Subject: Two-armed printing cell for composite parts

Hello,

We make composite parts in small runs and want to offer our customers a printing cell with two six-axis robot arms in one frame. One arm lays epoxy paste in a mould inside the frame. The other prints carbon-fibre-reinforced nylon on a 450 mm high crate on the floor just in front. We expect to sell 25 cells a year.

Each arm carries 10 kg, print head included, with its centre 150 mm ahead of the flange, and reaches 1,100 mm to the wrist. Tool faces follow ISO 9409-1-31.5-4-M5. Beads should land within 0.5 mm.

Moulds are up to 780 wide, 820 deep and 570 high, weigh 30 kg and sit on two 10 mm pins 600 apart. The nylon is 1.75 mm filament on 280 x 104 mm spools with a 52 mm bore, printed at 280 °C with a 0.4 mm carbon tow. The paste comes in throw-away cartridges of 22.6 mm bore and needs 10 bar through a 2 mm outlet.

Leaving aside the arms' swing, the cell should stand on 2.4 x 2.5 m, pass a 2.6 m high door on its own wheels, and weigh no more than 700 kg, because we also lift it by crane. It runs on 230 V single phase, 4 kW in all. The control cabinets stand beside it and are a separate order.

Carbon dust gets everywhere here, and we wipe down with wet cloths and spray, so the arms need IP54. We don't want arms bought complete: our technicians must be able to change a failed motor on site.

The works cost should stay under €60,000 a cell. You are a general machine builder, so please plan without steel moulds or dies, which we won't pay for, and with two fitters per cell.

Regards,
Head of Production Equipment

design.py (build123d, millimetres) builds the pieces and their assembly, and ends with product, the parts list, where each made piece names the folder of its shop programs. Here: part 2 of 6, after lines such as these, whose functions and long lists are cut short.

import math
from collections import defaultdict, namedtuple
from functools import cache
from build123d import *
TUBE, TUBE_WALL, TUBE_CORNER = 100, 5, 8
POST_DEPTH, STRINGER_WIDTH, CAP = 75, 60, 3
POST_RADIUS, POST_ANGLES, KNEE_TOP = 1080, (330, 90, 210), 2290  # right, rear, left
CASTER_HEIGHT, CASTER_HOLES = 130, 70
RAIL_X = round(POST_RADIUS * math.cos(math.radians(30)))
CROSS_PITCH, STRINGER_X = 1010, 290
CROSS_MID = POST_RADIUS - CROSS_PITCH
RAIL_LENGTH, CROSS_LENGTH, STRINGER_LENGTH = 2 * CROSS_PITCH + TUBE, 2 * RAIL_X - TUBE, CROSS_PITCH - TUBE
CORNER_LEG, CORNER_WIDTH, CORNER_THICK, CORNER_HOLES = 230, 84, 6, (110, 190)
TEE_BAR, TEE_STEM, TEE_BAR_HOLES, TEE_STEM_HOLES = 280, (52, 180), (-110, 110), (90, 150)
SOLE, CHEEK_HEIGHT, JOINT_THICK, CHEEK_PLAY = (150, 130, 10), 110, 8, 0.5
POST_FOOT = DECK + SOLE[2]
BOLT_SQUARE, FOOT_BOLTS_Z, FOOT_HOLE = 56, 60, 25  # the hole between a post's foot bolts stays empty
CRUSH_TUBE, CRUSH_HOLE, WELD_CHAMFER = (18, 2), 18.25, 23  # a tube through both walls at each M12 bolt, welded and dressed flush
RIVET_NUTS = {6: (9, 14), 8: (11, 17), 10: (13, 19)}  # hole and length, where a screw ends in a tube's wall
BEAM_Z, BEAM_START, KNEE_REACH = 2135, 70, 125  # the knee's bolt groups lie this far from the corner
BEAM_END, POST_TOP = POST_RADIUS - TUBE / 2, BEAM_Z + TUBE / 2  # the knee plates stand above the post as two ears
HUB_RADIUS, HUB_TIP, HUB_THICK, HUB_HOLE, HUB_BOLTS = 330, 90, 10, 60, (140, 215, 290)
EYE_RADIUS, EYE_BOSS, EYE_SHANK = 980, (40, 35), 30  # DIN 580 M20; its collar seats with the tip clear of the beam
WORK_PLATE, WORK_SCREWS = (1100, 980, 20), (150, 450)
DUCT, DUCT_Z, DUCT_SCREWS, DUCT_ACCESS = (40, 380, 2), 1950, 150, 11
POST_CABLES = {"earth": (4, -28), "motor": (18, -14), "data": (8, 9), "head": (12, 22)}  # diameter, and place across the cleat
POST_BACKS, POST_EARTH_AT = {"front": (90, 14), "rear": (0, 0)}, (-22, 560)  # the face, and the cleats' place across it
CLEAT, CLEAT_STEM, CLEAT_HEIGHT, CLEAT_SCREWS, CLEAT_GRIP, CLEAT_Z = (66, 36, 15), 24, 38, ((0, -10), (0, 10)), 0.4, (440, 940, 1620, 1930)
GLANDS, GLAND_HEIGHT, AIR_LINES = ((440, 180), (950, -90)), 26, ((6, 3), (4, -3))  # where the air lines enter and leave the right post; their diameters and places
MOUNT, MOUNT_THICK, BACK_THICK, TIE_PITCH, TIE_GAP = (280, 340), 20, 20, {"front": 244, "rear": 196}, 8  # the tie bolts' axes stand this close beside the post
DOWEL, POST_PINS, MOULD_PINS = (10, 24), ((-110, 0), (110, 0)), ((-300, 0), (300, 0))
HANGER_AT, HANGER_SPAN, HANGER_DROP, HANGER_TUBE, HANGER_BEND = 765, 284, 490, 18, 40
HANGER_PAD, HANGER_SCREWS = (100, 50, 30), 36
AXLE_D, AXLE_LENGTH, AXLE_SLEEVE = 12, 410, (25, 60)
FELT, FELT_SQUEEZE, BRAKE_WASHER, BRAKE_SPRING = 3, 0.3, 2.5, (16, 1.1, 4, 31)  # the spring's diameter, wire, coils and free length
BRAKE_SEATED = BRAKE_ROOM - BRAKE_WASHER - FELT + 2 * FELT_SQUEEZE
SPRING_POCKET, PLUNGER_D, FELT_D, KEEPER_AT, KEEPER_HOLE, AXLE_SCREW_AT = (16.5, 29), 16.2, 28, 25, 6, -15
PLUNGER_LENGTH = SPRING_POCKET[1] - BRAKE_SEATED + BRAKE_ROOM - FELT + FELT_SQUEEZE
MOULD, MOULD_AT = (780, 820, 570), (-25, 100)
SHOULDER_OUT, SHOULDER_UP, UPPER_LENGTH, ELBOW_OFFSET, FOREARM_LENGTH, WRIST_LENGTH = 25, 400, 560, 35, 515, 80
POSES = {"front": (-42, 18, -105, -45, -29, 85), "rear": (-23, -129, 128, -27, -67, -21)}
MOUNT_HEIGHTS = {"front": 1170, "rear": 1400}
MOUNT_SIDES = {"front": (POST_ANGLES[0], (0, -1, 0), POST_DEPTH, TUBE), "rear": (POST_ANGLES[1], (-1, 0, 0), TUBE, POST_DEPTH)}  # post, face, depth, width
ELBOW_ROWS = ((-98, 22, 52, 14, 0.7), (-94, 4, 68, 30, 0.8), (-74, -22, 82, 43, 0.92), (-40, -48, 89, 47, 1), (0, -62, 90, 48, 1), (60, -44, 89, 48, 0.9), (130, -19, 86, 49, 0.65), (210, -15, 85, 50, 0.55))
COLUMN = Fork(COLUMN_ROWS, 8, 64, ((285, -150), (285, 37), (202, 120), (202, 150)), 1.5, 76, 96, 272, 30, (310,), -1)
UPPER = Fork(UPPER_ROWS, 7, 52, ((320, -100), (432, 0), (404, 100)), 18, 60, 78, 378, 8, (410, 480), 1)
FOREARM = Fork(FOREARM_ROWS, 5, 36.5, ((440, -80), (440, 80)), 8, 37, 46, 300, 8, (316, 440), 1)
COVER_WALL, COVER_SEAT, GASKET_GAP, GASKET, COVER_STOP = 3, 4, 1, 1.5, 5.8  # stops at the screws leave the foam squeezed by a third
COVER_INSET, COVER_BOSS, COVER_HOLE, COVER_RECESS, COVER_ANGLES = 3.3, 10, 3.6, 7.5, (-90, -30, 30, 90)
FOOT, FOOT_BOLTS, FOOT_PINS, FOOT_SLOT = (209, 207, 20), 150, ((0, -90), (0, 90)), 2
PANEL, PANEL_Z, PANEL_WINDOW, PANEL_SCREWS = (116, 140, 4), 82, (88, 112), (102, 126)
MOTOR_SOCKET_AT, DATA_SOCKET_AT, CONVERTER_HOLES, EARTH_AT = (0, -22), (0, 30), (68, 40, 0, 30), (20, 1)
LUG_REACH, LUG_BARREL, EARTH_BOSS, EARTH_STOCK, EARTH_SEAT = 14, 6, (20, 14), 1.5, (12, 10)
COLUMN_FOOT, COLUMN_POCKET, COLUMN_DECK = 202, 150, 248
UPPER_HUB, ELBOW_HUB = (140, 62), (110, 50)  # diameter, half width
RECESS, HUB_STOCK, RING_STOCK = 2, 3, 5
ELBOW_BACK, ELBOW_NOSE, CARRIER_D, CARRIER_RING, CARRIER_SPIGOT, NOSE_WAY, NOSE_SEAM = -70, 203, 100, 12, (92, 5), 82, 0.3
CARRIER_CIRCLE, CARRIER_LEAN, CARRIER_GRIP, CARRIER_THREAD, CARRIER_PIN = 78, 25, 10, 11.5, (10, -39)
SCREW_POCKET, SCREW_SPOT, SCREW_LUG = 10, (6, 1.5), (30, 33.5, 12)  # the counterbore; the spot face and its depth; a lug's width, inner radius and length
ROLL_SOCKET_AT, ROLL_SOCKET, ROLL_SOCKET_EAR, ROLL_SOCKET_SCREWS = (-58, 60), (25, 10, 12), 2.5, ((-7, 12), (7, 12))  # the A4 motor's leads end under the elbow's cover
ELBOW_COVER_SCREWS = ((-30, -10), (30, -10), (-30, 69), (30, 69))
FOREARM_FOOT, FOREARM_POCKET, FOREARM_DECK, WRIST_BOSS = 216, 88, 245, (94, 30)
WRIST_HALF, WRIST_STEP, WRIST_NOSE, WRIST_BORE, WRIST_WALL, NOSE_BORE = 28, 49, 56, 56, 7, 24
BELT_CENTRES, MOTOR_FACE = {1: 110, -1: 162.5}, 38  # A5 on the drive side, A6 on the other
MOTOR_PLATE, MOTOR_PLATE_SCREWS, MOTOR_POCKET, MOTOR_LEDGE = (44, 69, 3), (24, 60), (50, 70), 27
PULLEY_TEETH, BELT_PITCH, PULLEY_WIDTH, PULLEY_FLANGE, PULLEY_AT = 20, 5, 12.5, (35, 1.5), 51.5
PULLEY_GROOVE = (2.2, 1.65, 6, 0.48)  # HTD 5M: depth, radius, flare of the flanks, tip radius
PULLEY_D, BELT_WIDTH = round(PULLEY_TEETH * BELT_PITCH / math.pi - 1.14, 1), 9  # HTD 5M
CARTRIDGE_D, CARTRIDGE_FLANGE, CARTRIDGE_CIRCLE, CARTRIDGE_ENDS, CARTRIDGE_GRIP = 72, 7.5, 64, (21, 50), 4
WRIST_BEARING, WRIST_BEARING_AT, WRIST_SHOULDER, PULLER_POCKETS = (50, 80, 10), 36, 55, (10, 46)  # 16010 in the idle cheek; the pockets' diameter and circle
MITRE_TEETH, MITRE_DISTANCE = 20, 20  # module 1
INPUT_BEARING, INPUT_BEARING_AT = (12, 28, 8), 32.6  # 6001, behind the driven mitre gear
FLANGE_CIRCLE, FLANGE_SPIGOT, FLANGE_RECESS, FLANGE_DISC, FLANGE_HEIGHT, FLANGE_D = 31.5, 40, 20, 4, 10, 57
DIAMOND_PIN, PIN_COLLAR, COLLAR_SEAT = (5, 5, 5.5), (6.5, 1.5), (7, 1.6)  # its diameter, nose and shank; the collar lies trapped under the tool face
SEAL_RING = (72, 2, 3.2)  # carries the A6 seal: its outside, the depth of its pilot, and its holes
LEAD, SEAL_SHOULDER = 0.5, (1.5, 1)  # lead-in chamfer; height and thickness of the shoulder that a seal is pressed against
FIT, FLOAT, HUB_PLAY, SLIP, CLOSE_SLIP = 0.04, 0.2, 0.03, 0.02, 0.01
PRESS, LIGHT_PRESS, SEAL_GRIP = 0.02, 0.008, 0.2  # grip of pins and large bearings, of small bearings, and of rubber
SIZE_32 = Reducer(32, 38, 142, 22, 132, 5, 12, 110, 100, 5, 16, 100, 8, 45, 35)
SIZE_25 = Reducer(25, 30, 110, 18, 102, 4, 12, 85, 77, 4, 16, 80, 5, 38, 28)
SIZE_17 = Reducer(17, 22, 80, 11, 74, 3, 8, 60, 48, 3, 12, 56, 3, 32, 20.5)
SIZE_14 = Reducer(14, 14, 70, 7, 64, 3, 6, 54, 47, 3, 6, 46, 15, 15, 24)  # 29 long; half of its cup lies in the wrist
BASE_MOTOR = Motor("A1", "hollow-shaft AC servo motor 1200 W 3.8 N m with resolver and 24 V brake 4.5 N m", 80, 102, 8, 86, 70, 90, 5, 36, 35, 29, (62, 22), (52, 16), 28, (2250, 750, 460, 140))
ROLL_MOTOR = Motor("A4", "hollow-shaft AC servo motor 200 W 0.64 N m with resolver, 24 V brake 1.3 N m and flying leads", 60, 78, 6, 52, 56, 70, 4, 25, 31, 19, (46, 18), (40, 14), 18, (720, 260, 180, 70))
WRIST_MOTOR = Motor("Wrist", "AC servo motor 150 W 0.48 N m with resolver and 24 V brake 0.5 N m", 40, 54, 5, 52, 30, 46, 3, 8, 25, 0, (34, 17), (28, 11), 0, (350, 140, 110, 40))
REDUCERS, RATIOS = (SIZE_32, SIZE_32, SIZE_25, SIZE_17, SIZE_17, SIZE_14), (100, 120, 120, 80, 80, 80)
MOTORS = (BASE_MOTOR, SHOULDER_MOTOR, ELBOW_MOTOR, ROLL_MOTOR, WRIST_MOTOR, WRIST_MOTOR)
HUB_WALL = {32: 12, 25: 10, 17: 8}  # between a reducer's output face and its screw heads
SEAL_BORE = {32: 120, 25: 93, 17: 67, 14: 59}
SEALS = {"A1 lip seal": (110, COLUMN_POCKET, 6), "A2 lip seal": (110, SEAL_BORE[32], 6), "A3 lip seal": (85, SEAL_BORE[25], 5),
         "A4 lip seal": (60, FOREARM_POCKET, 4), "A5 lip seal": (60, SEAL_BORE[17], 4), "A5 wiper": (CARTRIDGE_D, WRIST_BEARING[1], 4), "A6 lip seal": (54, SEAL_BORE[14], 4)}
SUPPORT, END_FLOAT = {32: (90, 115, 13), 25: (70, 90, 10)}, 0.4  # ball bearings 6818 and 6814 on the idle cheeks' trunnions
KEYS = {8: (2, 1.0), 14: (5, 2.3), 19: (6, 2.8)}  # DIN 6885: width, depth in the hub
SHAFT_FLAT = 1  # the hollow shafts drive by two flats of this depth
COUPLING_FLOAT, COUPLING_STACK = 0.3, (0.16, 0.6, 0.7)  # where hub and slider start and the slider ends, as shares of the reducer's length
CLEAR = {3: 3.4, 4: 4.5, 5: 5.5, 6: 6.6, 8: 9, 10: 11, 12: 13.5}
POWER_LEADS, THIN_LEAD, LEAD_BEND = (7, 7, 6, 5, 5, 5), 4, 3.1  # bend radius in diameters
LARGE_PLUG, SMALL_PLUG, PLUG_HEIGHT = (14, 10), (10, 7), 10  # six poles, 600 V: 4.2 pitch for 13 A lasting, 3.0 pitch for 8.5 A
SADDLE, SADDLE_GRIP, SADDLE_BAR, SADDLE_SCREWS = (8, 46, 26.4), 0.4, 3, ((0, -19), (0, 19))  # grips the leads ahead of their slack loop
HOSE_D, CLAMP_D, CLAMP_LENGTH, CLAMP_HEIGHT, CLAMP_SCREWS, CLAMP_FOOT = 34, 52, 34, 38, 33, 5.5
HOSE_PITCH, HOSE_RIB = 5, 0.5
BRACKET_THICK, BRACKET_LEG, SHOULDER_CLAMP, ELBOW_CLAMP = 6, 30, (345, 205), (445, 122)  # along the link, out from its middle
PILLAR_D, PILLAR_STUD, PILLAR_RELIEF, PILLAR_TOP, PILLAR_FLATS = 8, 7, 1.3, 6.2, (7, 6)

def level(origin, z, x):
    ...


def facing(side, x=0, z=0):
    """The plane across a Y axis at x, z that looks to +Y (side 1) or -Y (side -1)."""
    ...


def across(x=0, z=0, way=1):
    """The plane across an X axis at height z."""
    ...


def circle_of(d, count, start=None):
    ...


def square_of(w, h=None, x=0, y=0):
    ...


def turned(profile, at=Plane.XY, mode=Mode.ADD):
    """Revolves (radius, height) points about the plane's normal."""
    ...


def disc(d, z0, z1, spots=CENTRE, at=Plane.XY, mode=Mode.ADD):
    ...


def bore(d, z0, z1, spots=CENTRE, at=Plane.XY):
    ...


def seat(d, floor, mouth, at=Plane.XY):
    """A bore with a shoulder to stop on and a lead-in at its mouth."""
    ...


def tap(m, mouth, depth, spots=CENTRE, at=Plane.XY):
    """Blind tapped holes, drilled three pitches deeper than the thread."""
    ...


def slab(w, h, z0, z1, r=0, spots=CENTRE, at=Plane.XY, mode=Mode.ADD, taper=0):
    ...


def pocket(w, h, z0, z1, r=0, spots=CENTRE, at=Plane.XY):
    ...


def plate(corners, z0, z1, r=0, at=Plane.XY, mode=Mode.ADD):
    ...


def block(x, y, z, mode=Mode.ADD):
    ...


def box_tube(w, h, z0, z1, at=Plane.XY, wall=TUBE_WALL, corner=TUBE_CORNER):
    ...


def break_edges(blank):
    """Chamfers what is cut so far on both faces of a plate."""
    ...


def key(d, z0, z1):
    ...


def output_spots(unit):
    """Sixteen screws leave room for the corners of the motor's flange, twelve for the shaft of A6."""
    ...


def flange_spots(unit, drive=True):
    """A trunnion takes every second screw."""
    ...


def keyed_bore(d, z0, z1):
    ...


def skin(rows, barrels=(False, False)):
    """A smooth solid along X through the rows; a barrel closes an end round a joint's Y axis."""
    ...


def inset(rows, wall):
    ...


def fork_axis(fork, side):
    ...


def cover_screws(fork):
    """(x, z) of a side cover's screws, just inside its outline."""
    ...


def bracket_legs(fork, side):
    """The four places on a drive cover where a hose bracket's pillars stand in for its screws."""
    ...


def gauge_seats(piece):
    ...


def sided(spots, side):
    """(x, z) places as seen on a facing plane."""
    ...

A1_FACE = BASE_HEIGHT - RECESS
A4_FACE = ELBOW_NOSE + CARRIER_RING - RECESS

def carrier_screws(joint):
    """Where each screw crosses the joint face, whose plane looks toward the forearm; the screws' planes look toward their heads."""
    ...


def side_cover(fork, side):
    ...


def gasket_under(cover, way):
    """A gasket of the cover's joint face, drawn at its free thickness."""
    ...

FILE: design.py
def make_upper_arm_idle_cover():
    return side_cover(UPPER, -1)


def make_belt_cover():
    return side_cover(FOREARM, 1)


@cache
def make_elbow_cover():
    with BuildPart() as hollow:
        add(skin(inset(ELBOW_ROWS, COVER_WALL - 1)).moved(Location((COVER_WALL, 0, 0))))
        bore(COVER_BOSS + 1, -120, 0, ELBOW_COVER_SCREWS, across())
    with BuildPart() as cover:
        add(skin(ELBOW_ROWS))
        block((-120, ELBOW_BACK - GASKET_GAP), (-100, 100), (-100, 100), Mode.INTERSECT)
        add(hollow.part, mode=Mode.SUBTRACT)
        disc(COVER_STOP, ELBOW_BACK - GASKET_GAP, ELBOW_BACK, ELBOW_COVER_SCREWS, across())
        bore(CLEAR[3], -120, 0, ELBOW_COVER_SCREWS, across())
        bore(COVER_RECESS, -120, ELBOW_BACK - COVER_SEAT, ELBOW_COVER_SCREWS, across())
    return cover.part


def make_column_gasket():
    return gasket_under(side_cover(COLUMN, 1), (0, -1, 0))


def make_upper_arm_gasket():
    return gasket_under(side_cover(UPPER, 1), (0, -1, 0))


def make_belt_cover_gasket():
    return gasket_under(side_cover(FOREARM, 1), (0, -1, 0))


def make_elbow_gasket():
    return gasket_under(make_elbow_cover(), (1, 0, 0))


def make_bracket_pillar():
    """Seats on the casting through the cover, which its shoulder holds; its top passes through the bracket, so that no screw clamps nylon."""
    neck, body, top, end = COVER_STOP / 2, PILLAR_D / 2, PILLAR_TOP / 2, BRACKET_LEG + BRACKET_THICK
    with BuildPart() as pillar:
        turned([(0, -PILLAR_STUD), (1.55, -PILLAR_STUD), (2, 0.45 - PILLAR_STUD), (2, -PILLAR_RELIEF), (1.5, -PILLAR_RELIEF), (1.5, 0), (neck, 0), (neck, COVER_SEAT), (body, COVER_SEAT),
                (body, BRACKET_LEG), (top, BRACKET_LEG), (top, end), (0, end)])
        pocket(2, PILLAR_D, BRACKET_LEG - PILLAR_FLATS[1], BRACKET_LEG, 0, circle_of(PILLAR_FLATS[0] + 2, 2, 0))
        tap(4, end, 9)
    return pillar.part


def hose_bracket(fork, side, clamp):
    at, hub, under = facing(side), fork_axis(fork, side), fork.face + BRACKET_LEG
    legs, top = sided(bracket_legs(fork, side), side), under + BRACKET_THICK
    stand = facing(side, clamp[0], hub.origin.Z)
    with BuildPart() as bracket:
        plate(legs, under, top, at=at)
        disc(2 * (cover_screws(fork)[-1][1] - hub.origin.Z) - COVER_RECESS, under, top, at=hub)
        disc(16, under, top, legs, at)
        slab(CLAMP_LENGTH, 2 * CLAMP_SCREWS + 12, top, clamp[1], 6, at=stand)
        pocket(CLAMP_LENGTH - 8, 2 * CLAMP_SCREWS - 14, top, clamp[1], 3, at=stand)
        bore(PILLAR_TOP + 0.3, 0, top, legs, at)
        bore(3.3, clamp[1] - 12, clamp[1], [(0, -CLAMP_SCREWS), (0, CLAMP_SCREWS)], stand)
    return bracket.part


def make_shoulder_hose_bracket():
    return hose_bracket(COLUMN, -1, SHOULDER_CLAMP)


def make_elbow_hose_bracket():
    return hose_bracket(UPPER, 1, ELBOW_CLAMP)


def make_hose_holder():
    """The hose slides through it along X."""
    at, half, inner = across(0, CLAMP_HEIGHT), CLAMP_LENGTH / 2, HOSE_D / 2 + 1
    with BuildPart() as holder:
        slab(CLAMP_LENGTH, 2 * CLAMP_SCREWS + 12, 0, CLAMP_FOOT, 6)
        slab(CLAMP_LENGTH - 8, 26, CLAMP_FOOT, CLAMP_HEIGHT, 4)
        disc(CLAMP_D, -half, half, at=at)
        turned([(0, -half), (inner + 3, -half), (inner, 8 - half), (inner, half - 8), (inner + 3, half), (0, half)], at, Mode.SUBTRACT)
        bore(CLEAR[4], 0, CLAMP_FOOT, [(0, -CLAMP_SCREWS), (0, CLAMP_SCREWS)])
    return holder.part


def make_hose_grip():
    """A holder with two ribs that sit in the corrugations of the hose's end."""
    at, r = across(0, CLAMP_HEIGHT), HOSE_D / 2
    with BuildPart() as grip:
        add(make_hose_holder())
        for x in (-HOSE_PITCH, HOSE_PITCH):
            turned([(r + 2, x - 2), (r + 2, x + 2), (r - HOSE_RIB, x + 0.6), (r - HOSE_RIB, x - 0.6)], at)
    return grip.part


# ================================================================ Arm: turned and cut pieces
def saddle_x(unit):
    return -SUPPORT[unit.size][0] / 2 - 3


def trunnion(unit, fork, hub):
    """Carries the idle side's bearing and lets the leads through. z = 0 is its seat in the cheek."""
    inner, width = SUPPORT[unit.size][0] + PRESS, SUPPORT[unit.size][2]
    shoulder = hub[1] - fork.seat + END_FLOAT
    tip, way, flange, pilot = shoulder - width, round(inner / 2 - 5), (unit.flange_d - FLOAT) / 2, SEAL_BORE[unit.size] / 2 - 0.5
    with BuildPart() as part:
        turned([(way + 1, tip), (inner / 2 - LEAD, tip), (inner / 2, tip + LEAD), (inner / 2, shoulder), (inner / 2 + 3, shoulder), (inner / 2 + 3, shoulder + 2),
                (pilot, shoulder + 2), (pilot, 0), (flange - LEAD, 0), (flange, LEAD), (flange, 6), (way + 2, 6), (way, 4), (way, tip + 1)])
        bore(CLEAR[unit.flange_m], 0, 6, flange_spots(unit, False))
        bore(unit.flange_m, 0, 6, circle_of(unit.flange_circle, 2))  # jacking threads
        tap(3, 6, 7, SADDLE_SCREWS, Plane((saddle_x(unit), 0, 0)))
    return part.part


def power_row(k):
    """Where the power lead of A2 (k = 1) to A6 lies across a saddle."""
    return sum(POWER_LEADS[1:k]) + POWER_LEADS[k] / 2 - sum(POWER_LEADS[1:]) / 2


def make_lead_saddle():
    """The power leads lie on its stepped floor, the thin leads in a row on top of them."""
    length, width, height = SADDLE
    with BuildPart() as saddle:
        slab(length, width, 0, height, 3)
        for k, d in enumerate(POWER_LEADS[1:], 1):
            pocket(2 * length, d + 0.4, height + SADDLE_GRIP - THIN_LEAD - d, height, 0, [(0, power_row(k))])
        bore(COVER_HOLE, 0, height, SADDLE_SCREWS)
    return saddle.part


def make_lead_clamp_bar():
    with BuildPart() as bar:
        slab(SADDLE[0] + 2, SADDLE[1] + 2, 0, SADDLE_BAR, 4)
        bore(CLEAR[3], 0, SADDLE_BAR, SADDLE_SCREWS)
    return bar.part


def make_shoulder_trunnion():
    return trunnion(SIZE_32, COLUMN, UPPER_HUB)


def make_elbow_trunnion():
    return trunnion(SIZE_25, UPPER, ELBOW_HUB)


def make_forearm_carrier():
    """Holds motor and reducer of axis 4; a spigot centres it on the elbow and a pin clocks it. z = 0 is the reducer's output face."""
    shoulder = RECESS - CARRIER_RING
    back, spigot, out, well = shoulder - CARRIER_SPIGOT[1], (CARRIER_SPIGOT[0] - FIT) / 2, SIZE_17.out_d / 2, ROLL_MOTOR.spigot / 2
    with BuildPart() as carrier:
        turned([(15, 0), (out, 0), (out, RECESS - LEAD), (out + LEAD, RECESS), (CARRIER_D / 2, RECESS), (CARRIER_D / 2, shoulder), (spigot, shoulder),
                (spigot, back + LEAD), (spigot - LEAD, back), (well + LEAD, back), (well, back + LEAD), (well, -HUB_WALL[17]), (15, -HUB_WALL[17])])
        bore(CLEAR[3], -HUB_WALL[17], 0, output_spots(SIZE_17))
        tap(ROLL_MOTOR.m, -back, 7.5, circle_of(ROLL_MOTOR.circle, 4), Plane.YX)
        for at in carrier_screws(Plane.XY.offset(back)):
            bore(SCREW_SPOT[0], -SCREW_SPOT[1], SCREW_SPOT[1], at=at)
            tap(5, 0, CARRIER_THREAD, at=at)
        bore(5 - PRESS, back, back + 7, [CARRIER_PIN])
        gauge_seats("Forearm carrier")
    return carrier.part


def make_pinion_cartridge():
    """Carries the A6 pinion shaft on two 608 bearings, and is the wrist's journal in the idle cheek; z runs out from the wrist centre."""
    (inner, outer), spigot, back = CARTRIDGE_ENDS, (WRIST_BORE - FIT) / 2, WRIST_HALF + CARTRIDGE_FLANGE
    r, land, end = (22 - LIGHT_PRESS) / 2, (WRIST_BEARING[0] + LIGHT_PRESS) / 2, WRIST_BEARING_AT + WRIST_BEARING[2] + LEAD
    with BuildPart() as cartridge:
        turned([(r + LEAD, inner), (spigot - LEAD, inner), (spigot, inner + LEAD), (spigot, WRIST_HALF), (CARTRIDGE_D / 2 - 1, WRIST_HALF), (CARTRIDGE_D / 2, WRIST_HALF + 1),
                (CARTRIDGE_D / 2, back), (WRIST_SHOULDER / 2, back), (WRIST_SHOULDER / 2, WRIST_BEARING_AT), (land, WRIST_BEARING_AT), (land, end - LEAD), (land - LEAD, end),
                (16, end), (16, outer), (r + LEAD, outer), (r, outer - LEAD), (r, outer - 7), (9.5, outer - 7), (9.5, inner + 7), (r, inner + 7), (r, inner + LEAD)])
        bore(CLEAR[3], WRIST_HALF, back, circle_of(CARTRIDGE_CIRCLE, 4))
        bore(6, WRIST_HALF + CARTRIDGE_GRIP, back, circle_of(CARTRIDGE_CIRCLE, 4))
        bore(PULLER_POCKETS[0], WRIST_BEARING_AT - 3, end, circle_of(PULLER_POCKETS[1], 2))  # a puller's hooks reach under the inner ring
    return cartridge.part


PINION_KEYS, KEY_SIZE = (15, PULLEY_AT + PULLEY_WIDTH / 2), (8, 2, 2)
KEY_FLOOR = 2.8


def make_pinion_shaft():
    start, end, collar = 9, PULLEY_AT + PULLEY_WIDTH, (CARTRIDGE_ENDS[0] + 7, CARTRIDGE_ENDS[1] - 7.2)
    r = (8 + LIGHT_PRESS) / 2
    with BuildPart() as shaft:
        turned([(0, start), (r - LEAD, start), (r, start + LEAD), (r, collar[0]), (5.5, collar[0]), (5.5, collar[1]), (r, collar[1]), (r, end - LEAD), (r - LEAD, end), (0, end)])
        with BuildSketch(across(KEY_FLOOR)):
            with Locations(*[(0, z) for z in PINION_KEYS]):
                SlotOverall(KEY_SIZE[0], KEY_SIZE[1] - PRESS, rotation=90)  # DIN 6885, P9
        extrude(amount=2, mode=Mode.SUBTRACT)
    return shaft.part


def make_pulley():
    depth, radius, flare, tip = PULLEY_GROOVE
    centre = PULLEY_D / 2 - depth + radius
    flank = [(centre + x, y) for x, y in swung([(0, radius), (depth, radius)], [flare])]
    with BuildSketch() as groove:
        with BuildLine():
            Polyline(*flank, *[(x, -y) for x, y in flank[::-1]])
            ThreePointArc(flank[0], (centre - radius, 0), (flank[0][0], -flank[0][1]))
        make_face()
    with BuildPart() as pulley:
        with BuildSketch() as teeth:
            Circle(PULLEY_D / 2)
            with PolarLocations(0, PULLEY_TEETH):
                add(groove.sketch, mode=Mode.SUBTRACT)
            fillet([v for v in teeth.vertices() if math.hypot(v.X, v.Y) > PULLEY_D / 2 - 0.01], tip)
        extrude(amount=PULLEY_WIDTH)
        disc(PULLEY_FLANGE[0], 0, PULLEY_FLANGE[1])
        keyed_bore(8, 0, PULLEY_WIDTH)
    return pulley.part


def make_seal_ring():
    """Centred on the rim of the A6 reducer and held by its screws, whose heads also keep the seal in. z = 0 lies on the reducer's flange."""
    (outer, depth, hole), height = SEAL_RING, SEALS["A6 lip seal"][2]
    pilot, r, edge = SIZE_14.flange_d / 2, SEAL_BORE[14] / 2, 0.3
    with BuildPart() as part:
        turned([(r, 0), (pilot, 0), (pilot, edge - depth), (pilot + edge, -depth), (outer / 2, -depth), (outer / 2, height), (r + edge, height), (r, height - edge)])
        bore(hole, 0, height, flange_spots(SIZE_14))
    return part.part


def make_tool_flange():
    """ISO 9409-1-31.5-4-M5, its spigot 40 h8. z = 0 is the tool face; a lip centres it on the reducer's output, whose bore it shuts."""
    out, back, spigot, recess = SIZE_14.out_d / 2, -FLANGE_HEIGHT, (FLANGE_SPIGOT - SLIP) / 2, FLANGE_RECESS / 2
    with BuildPart() as flange:
        turned([(0, -6), (recess, -6), (recess, -LEAD), (recess + LEAD, 0), (spigot - LEAD, 0), (spigot, -LEAD), (spigot, back + FLANGE_DISC),
                (FLANGE_D / 2, back + FLANGE_DISC), (FLANGE_D / 2, back - 2), (out + LEAD, back - 2), (out, back - 2 + LEAD), (out, back), (0, back)])
        bore(5, back, 0, circle_of(FLANGE_CIRCLE, 4))
        bore(5, back, 0, [(FLANGE_CIRCLE / 2, 0)])
        bore(CLEAR[3], back, back + FLANGE_DISC, output_spots(SIZE_14))
    return flange.part


def make_motor_plate():
    """Its slots let the belt be tensioned."""
    with BuildPart() as part:
        with BuildSketch():
            RectangleRounded(*MOTOR_PLATE[:2], 6)
            Circle(WRIST_MOTOR.spigot / 2 + 0.15, mode=Mode.SUBTRACT)
            with Locations(*square_of(*MOTOR_PLATE_SCREWS)):
                SlotOverall(CLEAR[3] + 3, CLEAR[3], mode=Mode.SUBTRACT)
        extrude(amount=MOTOR_PLATE[2])
        bore(WRIST_MOTOR.m, 0, MOTOR_PLATE[2], circle_of(WRIST_MOTOR.circle, 4))
    return part.part


MOTOR_SOCKET_SCREWS = [(MOTOR_SOCKET_AT[0] + x, MOTOR_SOCKET_AT[1]) for x in (-37, 37)]


def make_connector_plate():
    with BuildPart() as part:
        slab(*PANEL[:2], 0, PANEL[2], 6)
        bore(CLEAR[4], 0, PANEL[2], square_of(*PANEL_SCREWS))
        bore(CLEAR[3], 0, PANEL[2], square_of(*CONVERTER_HOLES))
        bore(4, 0, PANEL[2], [*MOTOR_SOCKET_SCREWS, EARTH_AT])
        pocket(56, 28, 0, PANEL[2], 2, [MOTOR_SOCKET_AT])
        bore(20.4, 0, PANEL[2], [DATA_SOCKET_AT])
    return part.part


# ================================================================ Arm: bought drive parts
def race(unit, play=0.0):
    """The section of a reducer's crossed rollers."""
    r, z, half = unit.out_d / 2, unit.length - 0.55 * unit.flange_t, 0.2 * unit.flange_t + play
    return [(r - half, z), (r, z - half), (r + half, z), (r, z + half)]


def gear_radius(unit):
    return unit.out_circle / 2 - unit.out_m


def flexspline(unit):
    """The thin cup with its flange, the bearing's outer ring and the end cover."""
    top, skin_t, cup, hub = unit.length, unit.length / 14, gear_radius(unit), unit.hub_d / 2 + 0.05
    out, flange, spigot = unit.out_d / 2 + 0.1, (unit.flange_d - FIT) / 2, (unit.spigot_d - FIT) / 2
    with BuildPart() as part:
        turned([(hub, top + unit.spigot_t), (spigot, top + unit.spigot_t), (spigot, top), (flange, top), (flange, top - unit.flange_t), (out, top - unit.flange_t),
                (out, top - skin_t), (cup - 0.1, top - skin_t), (cup - 0.1, 2 * skin_t), (cup - 0.9, 2 * skin_t), (cup - 0.9, unit.cup), (hub, unit.cup)])
        bore(CLEAR[unit.flange_m], 0, top, circle_of(unit.flange_circle, unit.bolts))
    return part.part


def circular_spline(unit):
    """The rigid ring gear with the bearing's inner ring."""
    skin_t, out, hub = unit.length / 14, (unit.out_d - FIT) / 2, unit.hub_d / 2 + 0.05
    top = unit.length - skin_t - 0.3
    with BuildPart() as part:
        turned([(hub, 0), (out - LEAD, 0), (out, LEAD), (out, top), (gear_radius(unit), top), (gear_radius(unit), 1.5 * skin_t), (hub, 1.5 * skin_t)])
        turned(race(unit, 0.05), mode=Mode.SUBTRACT)
        bore(unit.out_m, 0, 2 * unit.out_m, output_spots(unit))
    return part.part


def reducer_housing(unit):
    with BuildPart() as part:
        add(flexspline(unit))
        turned(race(unit), mode=Mode.SUBTRACT)
    return part.part


def crossed_rollers(unit):
    with BuildPart() as part:
        turned(race(unit))
    return part.part


def two_flats(d):
    with BuildSketch() as section:
        Circle(d / 2)
        Rectangle(d - 2 * SHAFT_FLAT, 2 * d, mode=Mode.INTERSECT)
    return section.sketch


Coupling = namedtuple("Coupling", "outer way start web end tongue height")


def coupling(axis):
    """Its outside, the bore that clears shaft and key, its stack, and the width and height of the slider's tongues."""
    unit, motor = REDUCERS[axis], MOTORS[axis]
    way = motor.shaft_d + 2 * COUPLING_FLOAT + (0 if motor.bore else 2 * KEYS[motor.shaft_d][1] + 1)
    return Coupling(unit.hub_d - 2, way, *(round(share * unit.length, 1) for share in COUPLING_STACK), round(unit.hub_d / 5), round(unit.length / 12, 1))


def coupling_hub(axis):
    """The motor's shaft slides in, and comes out with its motor."""
    sizes, motor = coupling(axis), MOTORS[axis]
    r = motor.shaft_d / 2
    with BuildPart() as hub:
        disc(sizes.outer, sizes.start, sizes.web)
        if motor.bore:
            extrude(two_flats(motor.shaft_d + HUB_PLAY), sizes.web, mode=Mode.SUBTRACT)
        else:
            keyed_bore(motor.shaft_d, 0, sizes.web)
        turned([(0, 0), (r + 2 * LEAD, 0), (r - SHAFT_FLAT, 2 * LEAD + SHAFT_FLAT), (0, 2 * LEAD + SHAFT_FLAT)], Plane.XY.offset(sizes.start), Mode.SUBTRACT)
        pocket(sizes.tongue + SLIP, 2 * sizes.outer, sizes.web - sizes.height - FLOAT, sizes.web)
    return hub.part


def coupling_slider(axis):
    """Its tongues slide along Y in the hub and along X in the wave generator."""
    sizes = coupling(axis)
    with BuildPart() as slider:
        disc(sizes.outer, sizes.web, sizes.end)
        slab(sizes.tongue, 2 * sizes.outer, sizes.web - sizes.height, sizes.web)
        slab(2 * sizes.outer, sizes.tongue, sizes.end, sizes.end + sizes.height)
        disc(sizes.outer, 0, 2 * sizes.end, mode=Mode.INTERSECT)
        bore(sizes.way, 0, 2 * sizes.end)
    return slider.part


def wave_generator(axis):
    unit = REDUCERS[axis]
    top = unit.length + unit.spigot_t
    with BuildPart() as part:
        disc(unit.hub_d, 0.5, top)
        disc(2 * gear_radius(unit) - 2, unit.length / 7, unit.length / 2)
        disc(unit.hub_d + 3, 1.5 * unit.length / 14 + 0.05, unit.cup - 0.05)  # the shoulders for its two input bearings
        if axis == 4:  # a stub for the pulley
            start = PULLEY_AT - WRIST_HALF + RECESS
            disc(12, top, start)
            disc(8, start, start + PULLEY_WIDTH)
            key(8, start + 1, start + PULLEY_WIDTH - 1)
        elif axis == 5:  # a shaft for the mitre gear
            start = WRIST_LENGTH - FLANGE_HEIGHT - MITRE_DISTANCE
            disc(unit.hub_d, top, start + MITRE_DISTANCE - INPUT_BEARING_AT - INPUT_BEARING[2])
            disc(INPUT_BEARING[0] + LIGHT_PRESS, top, start)
            disc(8, start, start + 11)
            key(8, start + 1, start + 9)
        else:  # the coupling floats in its room
            sizes = coupling(axis)
            room = sizes.outer + 2 * COUPLING_FLOAT
            bore(sizes.way, 0, top)
            bore(room, sizes.start - FLOAT / 2, sizes.end)
            pocket(room, sizes.tongue + SLIP, sizes.end, sizes.end + sizes.height + FLOAT)
    return part.part


def journal(motor):
    return motor.bore + 4 if motor.bore else 0.75 * motor.shaft_d

def motor_sockets(motor):
    """Place and size of the power socket and of the resolver socket, which stand beside the brake."""
    sizes = (LARGE_PLUG if motor.square > 60 else SMALL_PLUG, SMALL_PLUG)
    return [((way * (w + 1) / 2, (motor.brake[0] + h + 3) / 2), (w, h)) for way, (w, h) in zip((-1, 1), sizes)]


def motor_stator(motor):
    """Flange, winding and two keyed sockets; the A4 motor has the outlets of two flying leads instead. z = 0 is the flange's face."""
    with BuildPart() as part:
        slab(motor.square, motor.square, -motor.flange, 0)
        disc(motor.corner, -motor.flange, 0, mode=Mode.INTERSECT)
        with BuildSketch():
            RegularPolygon(motor.square / 2 - 1, 8, major_radius=False, rotation=22.5)
        extrude(amount=-motor.length)
        disc(motor.spigot - FIT, 0, 2.5)
        for spot, (w, h) in motor_sockets(motor):
            if motor is ROLL_MOTOR:
                disc(h, -motor.length - 2, 4 - motor.length, [spot])
            else:
                slab(w + 2, h + 2, -motor.length - PLUG_HEIGHT, 4 - motor.length, 1, [spot])
                pocket(w, h, -motor.length - PLUG_HEIGHT, -motor.length - 2, 0.5, [spot])
        bore(0.58 * motor.square + 1, 7 - motor.length, -8)
        bore(motor.shaft_d + 0.1, -8, 2.5)
        bore(journal(motor) + 0.1, -motor.length, -8)
        bore(CLEAR[motor.m], -motor.flange, 0, circle_of(motor.circle, 4))
    return part.part


ROLL_PLUGS = circle_of(SMALL_PLUG[0] + 1, 2, 0)


def make_roll_socket():
    """Ends the A4 motor's power and resolver leads; the harness plugs in from +Z. z = 0 is the seat of its ear."""
    width, height, depth = ROLL_SOCKET
    with BuildPart() as part:
        slab(width, height, -depth, ROLL_SOCKET_EAR, 1)
        slab(width - 3, 16, 0, ROLL_SOCKET_EAR, 3.5, [(0, ROLL_SOCKET_SCREWS[0][1] - 4)])
        pocket(*SMALL_PLUG, ROLL_SOCKET_EAR + 2 - PLUG_HEIGHT, ROLL_SOCKET_EAR, 0.5, ROLL_PLUGS)
        bore(CLEAR[3], 0, ROLL_SOCKET_EAR, ROLL_SOCKET_SCREWS)
    return part.part


def motor_rotor(motor):
    """Shaft, magnets, brake disc and resolver rotor."""
    brake_end = -motor.length - motor.brake[1]
    tail = brake_end - motor.resolver[1] / 2
    with BuildPart() as part:
        r = motor.shaft_d / 2
        turned([(0, -9), (r, -9), (r, motor.shaft_l - LEAD), (r - LEAD, motor.shaft_l), (0, motor.shaft_l)])
        disc(0.58 * motor.square, 7.1 - motor.length, -8.1)
        disc(journal(motor), tail, -9)
        disc(motor.brake[0] - 8, -motor.length - 4, -motor.length - 2)
        disc(motor.resolver[0] - 10, tail, brake_end - 1)
        if motor.bore:
            bore(motor.bore, tail, motor.shaft_l)
            pocket(2 * SHAFT_FLAT, motor.shaft_d, 10, motor.shaft_l, 0, [(-r, 0), (r, 0)])
        else:
            key(motor.shaft_d, motor.shaft_l - min(motor.shaft_d + 2, 15), motor.shaft_l - 1)
        if motor is WRIST_MOTOR:  # the pulley's shoulder
            disc(11, 3.5, PULLEY_AT - MOTOR_FACE)
    return part.part


def motor_brake(motor):
    with BuildPart() as part:
        disc(motor.brake[0], -motor.length - motor.brake[1], -motor.length)
        bore(journal(motor) + 1, -motor.length - motor.brake[1], -motor.length)
        bore(motor.brake[0] - 7, -motor.length - 4.2, -motor.length - 1.8)
    return part.part


def motor_resolver(motor):
    top = -motor.length - motor.brake[1]
    with BuildPart() as part:
        disc(motor.resolver[0], top - motor.resolver[1], top)
        bore(motor.resolver[0] - 9, top - motor.resolver[1] / 2 - 0.5, top)
        if motor.sleeve:
            bore(motor.sleeve + 0.1, top - motor.resolver[1], top)
    return part.part


SLEEVE_WALL = 1
SLEEVE_ENDS = {BASE_MOTOR: 62, ROLL_MOTOR: 47}


def motor_tail(motor):
    return -motor.length - motor.brake[1] - motor.resolver[1]


def ring(inner, outer, z1, z0=0):
    with BuildPart() as part:
        disc(outer, z0, z1)
        bore(inner, z0, z1)
    return part.part


def guide_sleeve(motor):
    """Stands still inside a hollow shaft and keeps the leads off it."""
    return ring(motor.sleeve - 2 * SLEEVE_WALL, motor.sleeve, SLEEVE_ENDS[motor], motor_tail(motor))


def make_base_guide_sleeve():
    return guide_sleeve(BASE_MOTOR)


def make_forearm_guide_sleeve():
    return guide_sleeve(ROLL_MOTOR)


def sleeve_bush(unit, motor, deck):
    """Bonded into the pilot bore behind a reducer; carries the far end of a guide sleeve. z = 0 is the reducer's output face."""
    return ring(motor.sleeve + 0.5, unit.spigot_d - 0.3, deck, unit.length + unit.spigot_t + 0.6)


def make_column_sleeve_bush():
    return sleeve_bush(SIZE_32, BASE_MOTOR, COLUMN_DECK - A1_FACE)


def make_forearm_sleeve_bush():
    return sleeve_bush(SIZE_17, ROLL_MOTOR, FOREARM_DECK - A4_FACE)


def bearing_ring(sizes, outer):
    inner_d, outer_d, width = sizes
    split_d = inner_d + 0.32 * (outer_d - inner_d)
    return ring(split_d + 0.1, outer_d, width) if outer else ring(inner_d, split_d, width)


def floating_bearing_ring(sizes, outer):
    inner_d, outer_d, width = sizes
    play, skin_r = 0.05 * outer, sizes[outer] / 2
    land, track = (inner_d / 2 + share * (outer_d - inner_d) + play for share in (0.16, 0.32))
    near, far = width / 3 - play, 2 * width / 3 + play
    with BuildPart() as part:
        turned([(skin_r, 0), (land, 0), (land, near), (track, near), (track, far), (land, far), (land, width), (skin_r, width)])
    return part.part


def lip_seal(inner, bore_d, width):
    """Drawn free: its lip stands inside the shaft's diameter."""
    outer, lip = bore_d + SEAL_GRIP, inner / 2 - SEAL_GRIP
    with BuildPart() as part:
        turned([(inner / 2 + 0.3, 0), (outer / 2, 0), (outer / 2, width), (outer / 2 - 1, width), (outer / 2 - 1, 1.2), (inner / 2 + 1.5, 1.2), (lip + 1, width), (lip, width - 0.8)])
    return part.part


def belt(centres):
    with BuildPart() as part:
        with BuildSketch(Plane.XY.offset((PULLEY_WIDTH - BELT_WIDTH) / 2)):
            with Locations((centres / 2, 0)):
                SlotCenterToCenter(centres, PULLEY_D + 3.4)
                SlotCenterToCenter(centres, PULLEY_D, mode=Mode.SUBTRACT)
        extrude(amount=BELT_WIDTH)
    return part.part


def make_mitre_gear():
    """Module 1, with its hub shortened, bored and keyed by the supplier; the pitch cone's apex is the origin."""
    pitch, slant = MITRE_TEETH / 2, math.sqrt(0.5)

    def flank(size):
        outline = ((-1.5, -0.95), (0, -0.7), (0.95, -0.3), (0.95, 0.3), (0, 0.7), (-1.5, 0.95))
        return Wire.make_polygon([((pitch + h * slant) * size, w * size, (pitch - h * slant) * size) for h, w in outline])

    root, heel = pitch - 1.25 * slant, pitch + 1.25 * slant
    with BuildPart() as gear:
        turned([(0, 0.7 * heel), (0.7 * root, 0.7 * heel), (1.02 * root, 1.02 * heel), (7, 13), (7, MITRE_DISTANCE), (0, MITRE_DISTANCE)])
        with PolarLocations(0, MITRE_TEETH):
            add(Solid.make_loft([flank(0.72), flank(1)], ruled=True))
        keyed_bore(8, 0, MITRE_DISTANCE)
    return gear.part


def make_parallel_key():
    with BuildPart() as part:
        with BuildSketch(across(KEY_FLOOR)):
            SlotOverall(*KEY_SIZE[:2], rotation=90)
        extrude(amount=KEY_SIZE[2])
    return part.part


def buffer(d, height):
    with BuildPart() as part:
        disc(d, 0, height)
        fillet(part.edges().sort_by(Axis.Z)[-1], 2)
        disc(4, -6, 0)
    return part.part


def make_motor_socket():
    with BuildPart() as part:
        slab(84, 38, 0, 4, 4)
        slab(62, 36, 4, 46, 5, taper=3)
        disc(30, 46, 58)  # the hood's M25 gland
        slab(54, 26, -12, 0, 2)
        bore(CLEAR[4], 0, 4, [(x - MOTOR_SOCKET_AT[0], 0) for x, _ in MOTOR_SOCKET_SCREWS])
    return part.part


def make_data_socket():
    with BuildPart() as part:
        turned([(0, -10), (10, -10), (10, 0), (13, 0), (13, 18), (10, 20), (8, 44), (0, 44)])
    return part.part


def make_socket_nut():
    with BuildPart() as nut:
        hexagon(24, 0, 4)
        bore(20, 0, 4)
    return nut.part


def make_earth_lug():
    with BuildPart() as lug:
        slab(8, LUG_REACH + 2, 0, 0.8, 3.9, [(0, LUG_REACH / 2 - 3)])
        disc(LUG_BARREL, LUG_REACH - 8, LUG_REACH, at=facing(1, 0, LUG_BARREL / 2 + 0.1))
        bore(4.3, 0, 0.8)
    return lug.part


CONVERTER_DEPTH, CONVERTER_SOCKETS = 50, [(12 * k - 30, 13) for k in range(6)]


def make_resolver_converter():
    """A potted board on four pillars, with a keyed socket for each resolver lead. No motor current passes it."""
    with BuildPart() as part:
        disc(7, -CONVERTER_DEPTH + 8, 0, square_of(*CONVERTER_HOLES))
        slab(CONVERTER_HOLES[0] + 10, CONVERTER_HOLES[1] + 10, -CONVERTER_DEPTH, 8 - CONVERTER_DEPTH, 6, [CONVERTER_HOLES[2:]])
        slab(10, 9, -CONVERTER_DEPTH - 8, -CONVERTER_DEPTH, 1, CONVERTER_SOCKETS)
        bore(3, -8, 0, square_of(*CONVERTER_HOLES))
    return part.part


# ================================================================ Standard parts
CAP_HEADS = {3: (5.5, 2.5), 4: (7, 3), 5: (8.5, 4), 6: (10, 5), 8: (13, 6), 10: (16, 8)}
HEX_HEADS = {8: (13, 5.3), 10: (16, 6.4), 12: (18, 7.5)}


def hexagon(flats, z0, z1, mode=Mode.ADD):
    with BuildSketch(Plane.XY.offset(z0)) as plan:
        RegularPolygon(flats / 2, 6, major_radius=False)
    extrude(plan.sketch, z1 - z0, mode=mode)


def cap_screw(m, length):
    with BuildPart() as screw:
        disc(m, -length, 0)
        disc(CAP_HEADS[m][0], 0, m)
        hexagon(CAP_HEADS[m][1], 0.45 * m, m, Mode.SUBTRACT)
    return screw.part


def countersunk_screw(m, length):
    with BuildPart() as screw:
        turned([(0, -length), (m / 2, -length), (m / 2, -0.62 * m), (1.12 * m, 0), (0, 0)])
        hexagon(0.6 * m, -0.44 * m, 0, Mode.SUBTRACT)
    return screw.part


def hex_bolt(m, length):
    with BuildPart() as bolt:
        disc(m, -length, 0)
        hexagon(HEX_HEADS[m][0], 0, HEX_HEADS[m][1])
    return bolt.part


def set_screw(m, length):
    with BuildPart() as screw:
        turned([(0, -length), (0.39 * m, -length), (m / 2, 0.12 * m - length), (m / 2, 0), (0, 0)])
        hexagon(m / 2, -m / 2, 0, Mode.SUBTRACT)
    return screw.part


def tapping_screw(d, length):
    with BuildPart() as screw:
        turned([(0, -length), (0.1 * d, -length), (d / 2, 0.8 * d - length), (d / 2, 0), (0.95 * d, 0), (0.95 * d, 0.48 * d), (0.62 * d, 0.83 * d), (0, 0.83 * d)])
        pocket(0.9 * d, 0.2 * d, 0.4 * d, d)
        pocket(0.2 * d, 0.9 * d, 0.4 * d, d)
    return screw.part


def make_nut_m12():
    with BuildPart() as nut:
        hexagon(18, 0, 10.8)
        bore(12, 0, 10.8)
    return nut.part


def rivet_nut(m):
    hole, length = RIVET_NUTS[m]
    with BuildPart() as nut:
        add(ring(m, hole + PRESS, 0, -length))
        bore(m + 0.4, m - length, 0)
    return nut.part


def dowel(d, length):
    with BuildPart() as pin:
        disc(d, 0, length)
        chamfer(pin.edges().filter_by(GeomType.CIRCLE), LEAD)
    return pin.part


def make_diamond_pin():
    """Clocks a head on its spigot: its nose bears along Y only, and is relieved along X, toward the spigot's axis. z = 0 is the seat of its collar."""
    (d, nose, shank), (collar, thick) = DIAMOND_PIN, PIN_COLLAR
    with BuildPart() as pin:
        disc(d - CLOSE_SLIP, -thick - nose, -thick)
        chamfer(pin.edges().sort_by(Axis.Z)[0], LEAD)
        plate([(0.4 * d, 0), (0, 0.7 * d), (-0.4 * d, 0), (0, -0.7 * d)], -thick - nose, -thick, mode=Mode.INTERSECT)
        disc(collar, -thick, 0)
        disc(d + PRESS, 0, shank)
        chamfer(pin.edges().sort_by(Axis.Z)[-1], LEAD)
    return pin.part


# ================================================================ Frame
CORNER_SPOTS = [(0, 0), *[(d, 0) for d in CORNER_HOLES], *[(0, d) for d in CORNER_HOLES]]
TEE_BAR_SPOTS, TEE_STEM_SPOTS = [(d, 0) for d in TEE_BAR_HOLES], [(0, d) for d in TEE_STEM_HOLES]
END_MEMBER_NUTS = [(end * x, 0) for end in (-1, 1) for x in (*[RAIL_X - d for d in CORNER_HOLES], *[STRINGER_X + d for d in TEE_BAR_HOLES])]
MIDDLE_MEMBER_NUTS, STRINGER_NUTS = [(end * (RAIL_X - d), 0) for end in (-1, 1) for d in TEE_STEM_HOLES], [(CROSS_PITCH - d, 0) for d in TEE_STEM_HOLES]
TOP_WALL, VENT = (TUBE / 2 - TUBE_WALL, TUBE / 2), 6
POST_BOLTS = square_of(BOLT_SQUARE, y=POST_FOOT + FOOT_BOLTS_Z) + square_of(BOLT_SQUARE, y=BEAM_Z - KNEE_REACH)
BEAM_BOLTS = square_of(BOLT_SQUARE, x=POST_RADIUS - KNEE_REACH)


def make_rail():
    """Lies along X; the corner plates are screwed on top, the casters beneath."""
    with BuildPart() as rail:
        box_tube(TUBE, TUBE, -RAIL_LENGTH / 2, RAIL_LENGTH / 2, across())
        for end in (-1, 1):
            bore(RIVET_NUTS[10][0], *TOP_WALL, [(end * (CROSS_PITCH - d), 0) for d in (0, *CORNER_HOLES)])
            bore(RIVET_NUTS[8][0], -TUBE / 2, TUBE_WALL - TUBE / 2, square_of(CASTER_HOLES, x=end * CROSS_PITCH))
        bore(RIVET_NUTS[10][0], *TOP_WALL, TEE_BAR_SPOTS)
    return rail.part


def make_end_member():
    with BuildPart() as member:
        box_tube(TUBE, TUBE, -CROSS_LENGTH / 2, CROSS_LENGTH / 2, across())
        bore(RIVET_NUTS[10][0], *TOP_WALL, END_MEMBER_NUTS)
    return member.part


def make_middle_member():
    with BuildPart() as member:
        box_tube(TUBE, TUBE, -CROSS_LENGTH / 2, CROSS_LENGTH / 2, across())
        bore(VENT, -TUBE / 2, 0)
        bore(RIVET_NUTS[10][0], *TOP_WALL, MIDDLE_MEMBER_NUTS)
    return member.part


def make_stringer():
    """x = 0 lies over the middle member's centre."""
    with BuildPart() as stringer:
        box_tube(STRINGER_WIDTH, TUBE, TUBE / 2, TUBE / 2 + STRINGER_LENGTH, across())
        bore(RIVET_NUTS[8][0], *TOP_WALL, [(d, 0) for d in WORK_SCREWS])
        bore(RIVET_NUTS[10][0], *TOP_WALL, STRINGER_NUTS)
    return stringer.part


def make_rail_cap():
    with BuildPart() as cap:
        slab(TUBE - 4, TUBE - 4, 0, CAP, TUBE_CORNER - 2)
    return cap.part


def make_corner_plate():
    half = CORNER_WIDTH / 2
    with BuildPart() as part:
        plate([(-half, -half), (CORNER_LEG, -half), (CORNER_LEG, half), (half + 70, half), (half, half + 70), (half, CORNER_LEG), (-half, CORNER_LEG)], 0, CORNER_THICK, 6)
        bore(CLEAR[10], 0, CORNER_THICK, CORNER_SPOTS)
    return part.part


def make_tee_plate():
    """Ties a stringer to an end member, or the middle member to a rail."""
    half, (stem, reach) = CORNER_WIDTH / 2, TEE_STEM
    side = [(TEE_BAR / 2, -half), (TEE_BAR / 2, half), (stem / 2 + half, half), (stem / 2, 2 * half), (stem / 2, reach)]
    with BuildPart() as part:
        plate([*side, *[(-x, y) for x, y in side[::-1]]], 0, CORNER_THICK, 6)
        bore(CLEAR[10], 0, CORNER_THICK, TEE_BAR_SPOTS + TEE_STEM_SPOTS)
    return part.part


def make_post_sole():
    with BuildPart() as sole:
        slab(*SOLE[:2], 0, SOLE[2], 20)
    return sole.part


def make_post_cheek():
    with BuildPart() as cheek:
        plate([(-TUBE / 2, 0), (TUBE / 2, 0), (TUBE / 2, CHEEK_HEIGHT), (-TUBE / 2, CHEEK_HEIGHT)], 0, JOINT_THICK, 4)
        bore(CLEAR[12], 0, JOINT_THICK, square_of(BOLT_SQUARE, y=FOOT_BOLTS_Z))
        bore(FOOT_HOLE, 0, JOINT_THICK, [(0, FOOT_BOLTS_Z)])
    return cheek.part


def crush_holes(width, spots, at):
    """Through both walls, with a weld chamfer at each end."""
    r, mouth, half = CRUSH_HOLE / 2, WELD_CHAMFER / 2, width / 2
    for spot in spots:
        turned([(0, -half), (mouth, -half), (r, mouth - r - half), (r, half + r - mouth), (mouth, half), (0, half)], at.shift_origin(at.from_local_coords(spot)), Mode.SUBTRACT)


def post_tube():
    """X points away from the cell's centre, z is the height above the floor."""
    box_tube(TUBE, POST_DEPTH, POST_FOOT, POST_TOP)
    crush_holes(POST_DEPTH, POST_BOLTS, Plane.XZ)
    bore(FOOT_HOLE, -POST_DEPTH, POST_DEPTH, [(0, POST_FOOT + FOOT_BOLTS_Z)], Plane.XZ)


def post_face(z, side):
    return Plane(Rot(0, 0, side) * across((POST_DEPTH if side % 180 else TUBE) / 2, z).location)


def post_back(arm, z=0):
    """The face of an arm post that its cables climb: Y up."""
    side, shift = POST_BACKS[arm]
    return Plane(post_face(z, side).location * Pos(shift, 0))


CLEAT_SPOTS = [(x, z + y) for z in CLEAT_Z for x, y in CLEAT_SCREWS]


def mount_plane(arm):
    """The face of the post that an arm's plate lies on."""
    _, way, depth, _ = MOUNT_SIDES[arm]
    return level((0, 0, MOUNT_HEIGHTS[arm]), way, (0, 0, -1)).offset(depth / 2)


def tie_spots(*arms):
    return [spot for arm in arms for spot in square_of(TIE_PITCH[arm], MOUNT_SIDES[arm][3] + 2 * TIE_GAP)]


def arm_post(arm, glands=()):
    with BuildPart() as post:
        post_tube()
        for z, side in glands:
            bore(20, -TUBE_WALL, 0, at=post_face(z, side))
        bore(5, -TUBE_WALL, 0, CLEAT_SPOTS, post_back(arm))
        bore(4, -TUBE_WALL, 0, [POST_EARTH_AT], post_back(arm))
        bore(DOWEL[0] + FLOAT, -TUBE_WALL, 0, POST_PINS, mount_plane(arm))
    return post.part


def make_arm_post():
    return arm_post("front", GLANDS)


def make_rear_arm_post():
    return arm_post("rear")


def cleat_half():
    """z = 0 is the joint of the halves; the grooves flare at both ends."""
    width, length, height = CLEAT
    slab(width, length, 0, height, 3)
    for d, x in POST_CABLES.values():
        r, half = (d - CLEAT_GRIP) / 2, length / 2
        turned([(0, -half), (r + 0.6, -half), (r, 4 - half), (r, half - 4), (r + 0.6, half), (0, half)], facing(1, x), Mode.SUBTRACT)


def make_cleat_cap():
    with BuildPart() as cap:
        cleat_half()
        bore(CLEAR[5], 0, CLEAT[2], CLEAT_SCREWS)
    return cap.part


def make_cleat_base():
    """Its stem holds the cables clear of the back plate and the knee's bolts."""
    with BuildPart() as base:
        cleat_half()
        slab(CLEAT_STEM, CLEAT[1], CLEAT[2], CLEAT_HEIGHT, 3)
        bore(CLEAR[5], 0, CLEAT_HEIGHT, CLEAT_SCREWS)
    return base.part


def make_cable_gland():
    with BuildPart() as gland:
        turned([(0, -8), (10, -8), (10, 8), (12, 8), (12, GLAND_HEIGHT - 5), (9, GLAND_HEIGHT), (0, GLAND_HEIGHT)])
        hexagon(24, 0, 5)
        for d, x in AIR_LINES:
            bore(d, -8, GLAND_HEIGHT, [(x, 0)])
    return gland.part


def make_post():
    with BuildPart() as post:
        post_tube()
        bore(RIVET_NUTS[6][0], 0, TUBE, [(0, DUCT_Z + way * DUCT_SCREWS) for way in (-1, 1)], across())
    return post.part


def make_top_beam():
    with BuildPart() as beam:
        box_tube(POST_DEPTH, TUBE, BEAM_START, BEAM_END, across())
        crush_holes(POST_DEPTH, BEAM_BOLTS, Plane.XZ)
        crush_holes(TUBE, [(r, 0) for r in HUB_BOLTS], Plane.XY)
    return beam.part


def crush_tube(length):
    outer, wall = CRUSH_TUBE
    return ring(outer - 2 * wall, outer, length / 2, -length / 2)


def make_short_crush_tube():
    return crush_tube(POST_DEPTH)


def make_long_crush_tube():
    return crush_tube(TUBE)


KNEE_SPOTS = square_of(BOLT_SQUARE, x=-KNEE_REACH) + square_of(BOLT_SQUARE, y=-KNEE_REACH)


def make_knee_plate():
    half, leg, top = TUBE / 2, KNEE_REACH + TUBE / 2, KNEE_TOP - BEAM_Z
    with BuildPart() as knee:
        plate([(half, -leg), (half, top), (-half, top), (-half, half), (-leg, half), (-leg, -half), (-half, -half), (-half, -leg)], 0, JOINT_THICK, 6)
        break_edges(knee)
        bore(CLEAR[12], 0, JOINT_THICK, KNEE_SPOTS)
    return knee.part


def swung(spots, angles=POST_ANGLES):
    return [(x * math.cos(a) - y * math.sin(a), x * math.sin(a) + y * math.cos(a)) for a in map(math.radians, angles) for x, y in spots]


HUB_SPOTS = swung([(r, 0) for r in HUB_BOLTS])


def make_hub_plate():
    with BuildPart() as hub:
        plate(swung([(HUB_RADIUS, -HUB_TIP / 2), (HUB_RADIUS, HUB_TIP / 2)]), 0, HUB_THICK, 8)
        bore(HUB_HOLE, 0, HUB_THICK)
        break_edges(hub)
        bore(CLEAR[12], 0, HUB_THICK, HUB_SPOTS)
    return hub.part


def make_eye_boss():
    with BuildPart() as boss:
        disc(EYE_BOSS[0], 0, EYE_BOSS[1])
        bore(20, 0, EYE_BOSS[1])
    return boss.part


def make_eye_bolt():
    """DIN 580 M20."""
    with BuildPart() as eye:
        disc(20, -EYE_SHANK, 0)
        turned([(0, 0), (20, 0), (20, 8), (12, 16), (0, 16)])
        with Locations(Plane.XZ * Pos(0, 38)):
            Torus(28, 8)
    return eye.part


WORK_SPOTS = [(i * STRINGER_X, j * d) for i in (-1, 1) for j in (-1, 1) for d in WORK_SCREWS]


def make_work_plate():
    with BuildPart() as part:
        slab(*WORK_PLATE[:2], 0, WORK_PLATE[2], 10)
        break_edges(part)
        with Locations(*[(x, y, WORK_PLATE[2]) for x, y in WORK_SPOTS]):
            CounterSinkHole(CLEAR[8] / 2, 1.12 * 8, counter_sink_angle=90)
        bore(DOWEL[0] - PRESS, 0, WORK_PLATE[2], MOULD_PINS, Plane((MOULD_AT[0], MOULD_AT[1] - CROSS_MID, 0)))
    return part.part


def make_cable_duct():
    side, length, wall = DUCT
    with BuildPart() as duct:
        box_tube(side, side, -length / 2, length / 2, wall=wall, corner=3)
        bore(CLEAR[6], -side, 0, [(0, -DUCT_SCREWS), (0, DUCT_SCREWS)], across())
        bore(DUCT_ACCESS, 0, side, [(0, -DUCT_SCREWS), (0, DUCT_SCREWS)], across())
    return duct.part


def make_levelling_caster():
    """Stands on its screw-down pad; z = 0 is its top plate."""
    with BuildPart() as caster:
        slab(90, 90, -7, 0, 8)
        disc(72, -40, -7)
        with BuildSketch(Plane.XY.offset(-100)):
            with Locations((-12, 0)):
                SlotOverall(125, 88)
        extrude(amount=60, taper=8)
        fillet(caster.faces().filter_by(Axis.Z).sort_by(Axis.Z)[0].edges(), 8)
        disc(70, -16, 16, at=facing(1, -42, 39 - CASTER_HEIGHT))
        bore(CLEAR[8], -7, 0, square_of(CASTER_HOLES))
        pocket(64, 100, -80, -58, 0, [(24, 0)])  # the thumb wheel's window
        bore(16, -100, -50, [(22, 0)])
    return caster.part


def make_caster_pad():
    with BuildPart() as pad:
        turned([(0, 0), (30, 0), (30, 14), (24, 22), (8, 22), (8, 54), (26, 54), (26, 68), (8, 68), (8, 78), (0, 78)], Plane((22, 0, -CASTER_HEIGHT)))
    return pad.part


def mount_plate(arm):
    """z = 0 is the arm's foot: four M10 on a 150 square and two pins. Two more pins set its height and roll on the post, and carry the arm while the ties are loose.
    The plate shuts the base's open underside, so a bolt or a pin fills each of its holes."""
    with BuildPart() as part:
        slab(*MOUNT, -MOUNT_THICK, 0, 10)
        break_edges(part)
        bore(10, -MOUNT_THICK, 0, square_of(FOOT_BOLTS))
        bore(12, -MOUNT_THICK, 0, tie_spots(arm))
        bore(DOWEL[0] - PRESS, -MOUNT_THICK, 0, POST_PINS)
        bore(6, -MOUNT_THICK, 0, FOOT_PINS)
    return part.part


def make_mount_plate():
    return mount_plate("front")


def make_rear_mount_plate():
    return mount_plate("rear")


def make_back_plate():
    with BuildPart() as part:
        slab(*MOUNT, 0, BACK_THICK, 10)
        bore(CLEAR[12], 0, BACK_THICK, tie_spots(*POSES))
        break_edges(part)
    return part.part


def make_hanger_bow():
    """z = 0 is the middle of its top bar."""
    half, drop = HANGER_SPAN / 2, HANGER_DROP - AXLE_SLEEVE[0] / 2
    with BuildPart() as bow:
        with BuildLine(Plane.XZ) as path:
            FilletPolyline((-half, -drop), (-half, 0), (half, 0), (half, -drop), radius=HANGER_BEND)
        with BuildSketch(Plane((-half, 0, -drop))):
            Circle(HANGER_TUBE / 2)
            Circle(HANGER_TUBE / 2 - 2, mode=Mode.SUBTRACT)
        sweep(path=path.line)
        bore(3, 0, HANGER_TUBE, [(half, 30 - drop)], Plane.XZ)  # vent for welding
    return bow.part


def make_hanger_pad():
    with BuildPart() as pad:
        slab(*HANGER_PAD[:2], 0, HANGER_PAD[2])
        bore(CLEAR[8], 0, HANGER_PAD[2], [(-HANGER_SCREWS, 0), (HANGER_SCREWS, 0)])
    return pad.part


def make_hanger_beam():
    """The right top beam, drilled for the spool hanger."""
    with BuildPart() as beam:
        add(make_top_beam())
        bore(RIVET_NUTS[8][0], *TOP_WALL, [(HANGER_AT + way * HANGER_SCREWS, 0) for way in (-1, 1)])
    return beam.part


def make_axle_sleeve():
    """+Z looks toward the spool. The pocket takes the brake on the left, the stub on the right."""
    side, length = AXLE_SLEEVE
    with BuildPart() as sleeve:
        slab(side, side, -length / 2, length / 2)
        bore(AXLE_D + 0.5, -length / 2, length / 2)
        seat(SPRING_POCKET[0], length / 2 - SPRING_POCKET[1], length / 2)
        bore(6, 0, side, at=across(0, AXLE_SCREW_AT))
        bore(3, 0, side, at=facing(1, 0, KEEPER_AT))
    return sleeve.part


PLUNGER_HOLE_AT = KEEPER_AT - AXLE_SLEEVE[1] / 2 + SPRING_POCKET[1] - BRAKE_SEATED


def make_brake_plunger():
    """z = 0 lies on the spring; the felt is stuck on its flange."""
    inner, r, top = (AXLE_D + 0.5) / 2, PLUNGER_D / 2, PLUNGER_LENGTH
    with BuildPart() as plunger:
        turned([(inner, 0), (r - 0.3, 0), (r, 0.3), (r, top - BRAKE_WASHER), (FELT_D / 2, top - BRAKE_WASHER), (FELT_D / 2, top), (inner, top)])
        bore(KEEPER_HOLE, 0, PLUNGER_D, at=facing(1, 0, PLUNGER_HOLE_AT))
    return plunger.part


def make_spool_axle():
    with BuildPart() as axle:
        disc(AXLE_D, -AXLE_LENGTH / 2, AXLE_LENGTH / 2)
        chamfer(axle.edges().filter_by(GeomType.CIRCLE), 2 * LEAD)
    return axle.part
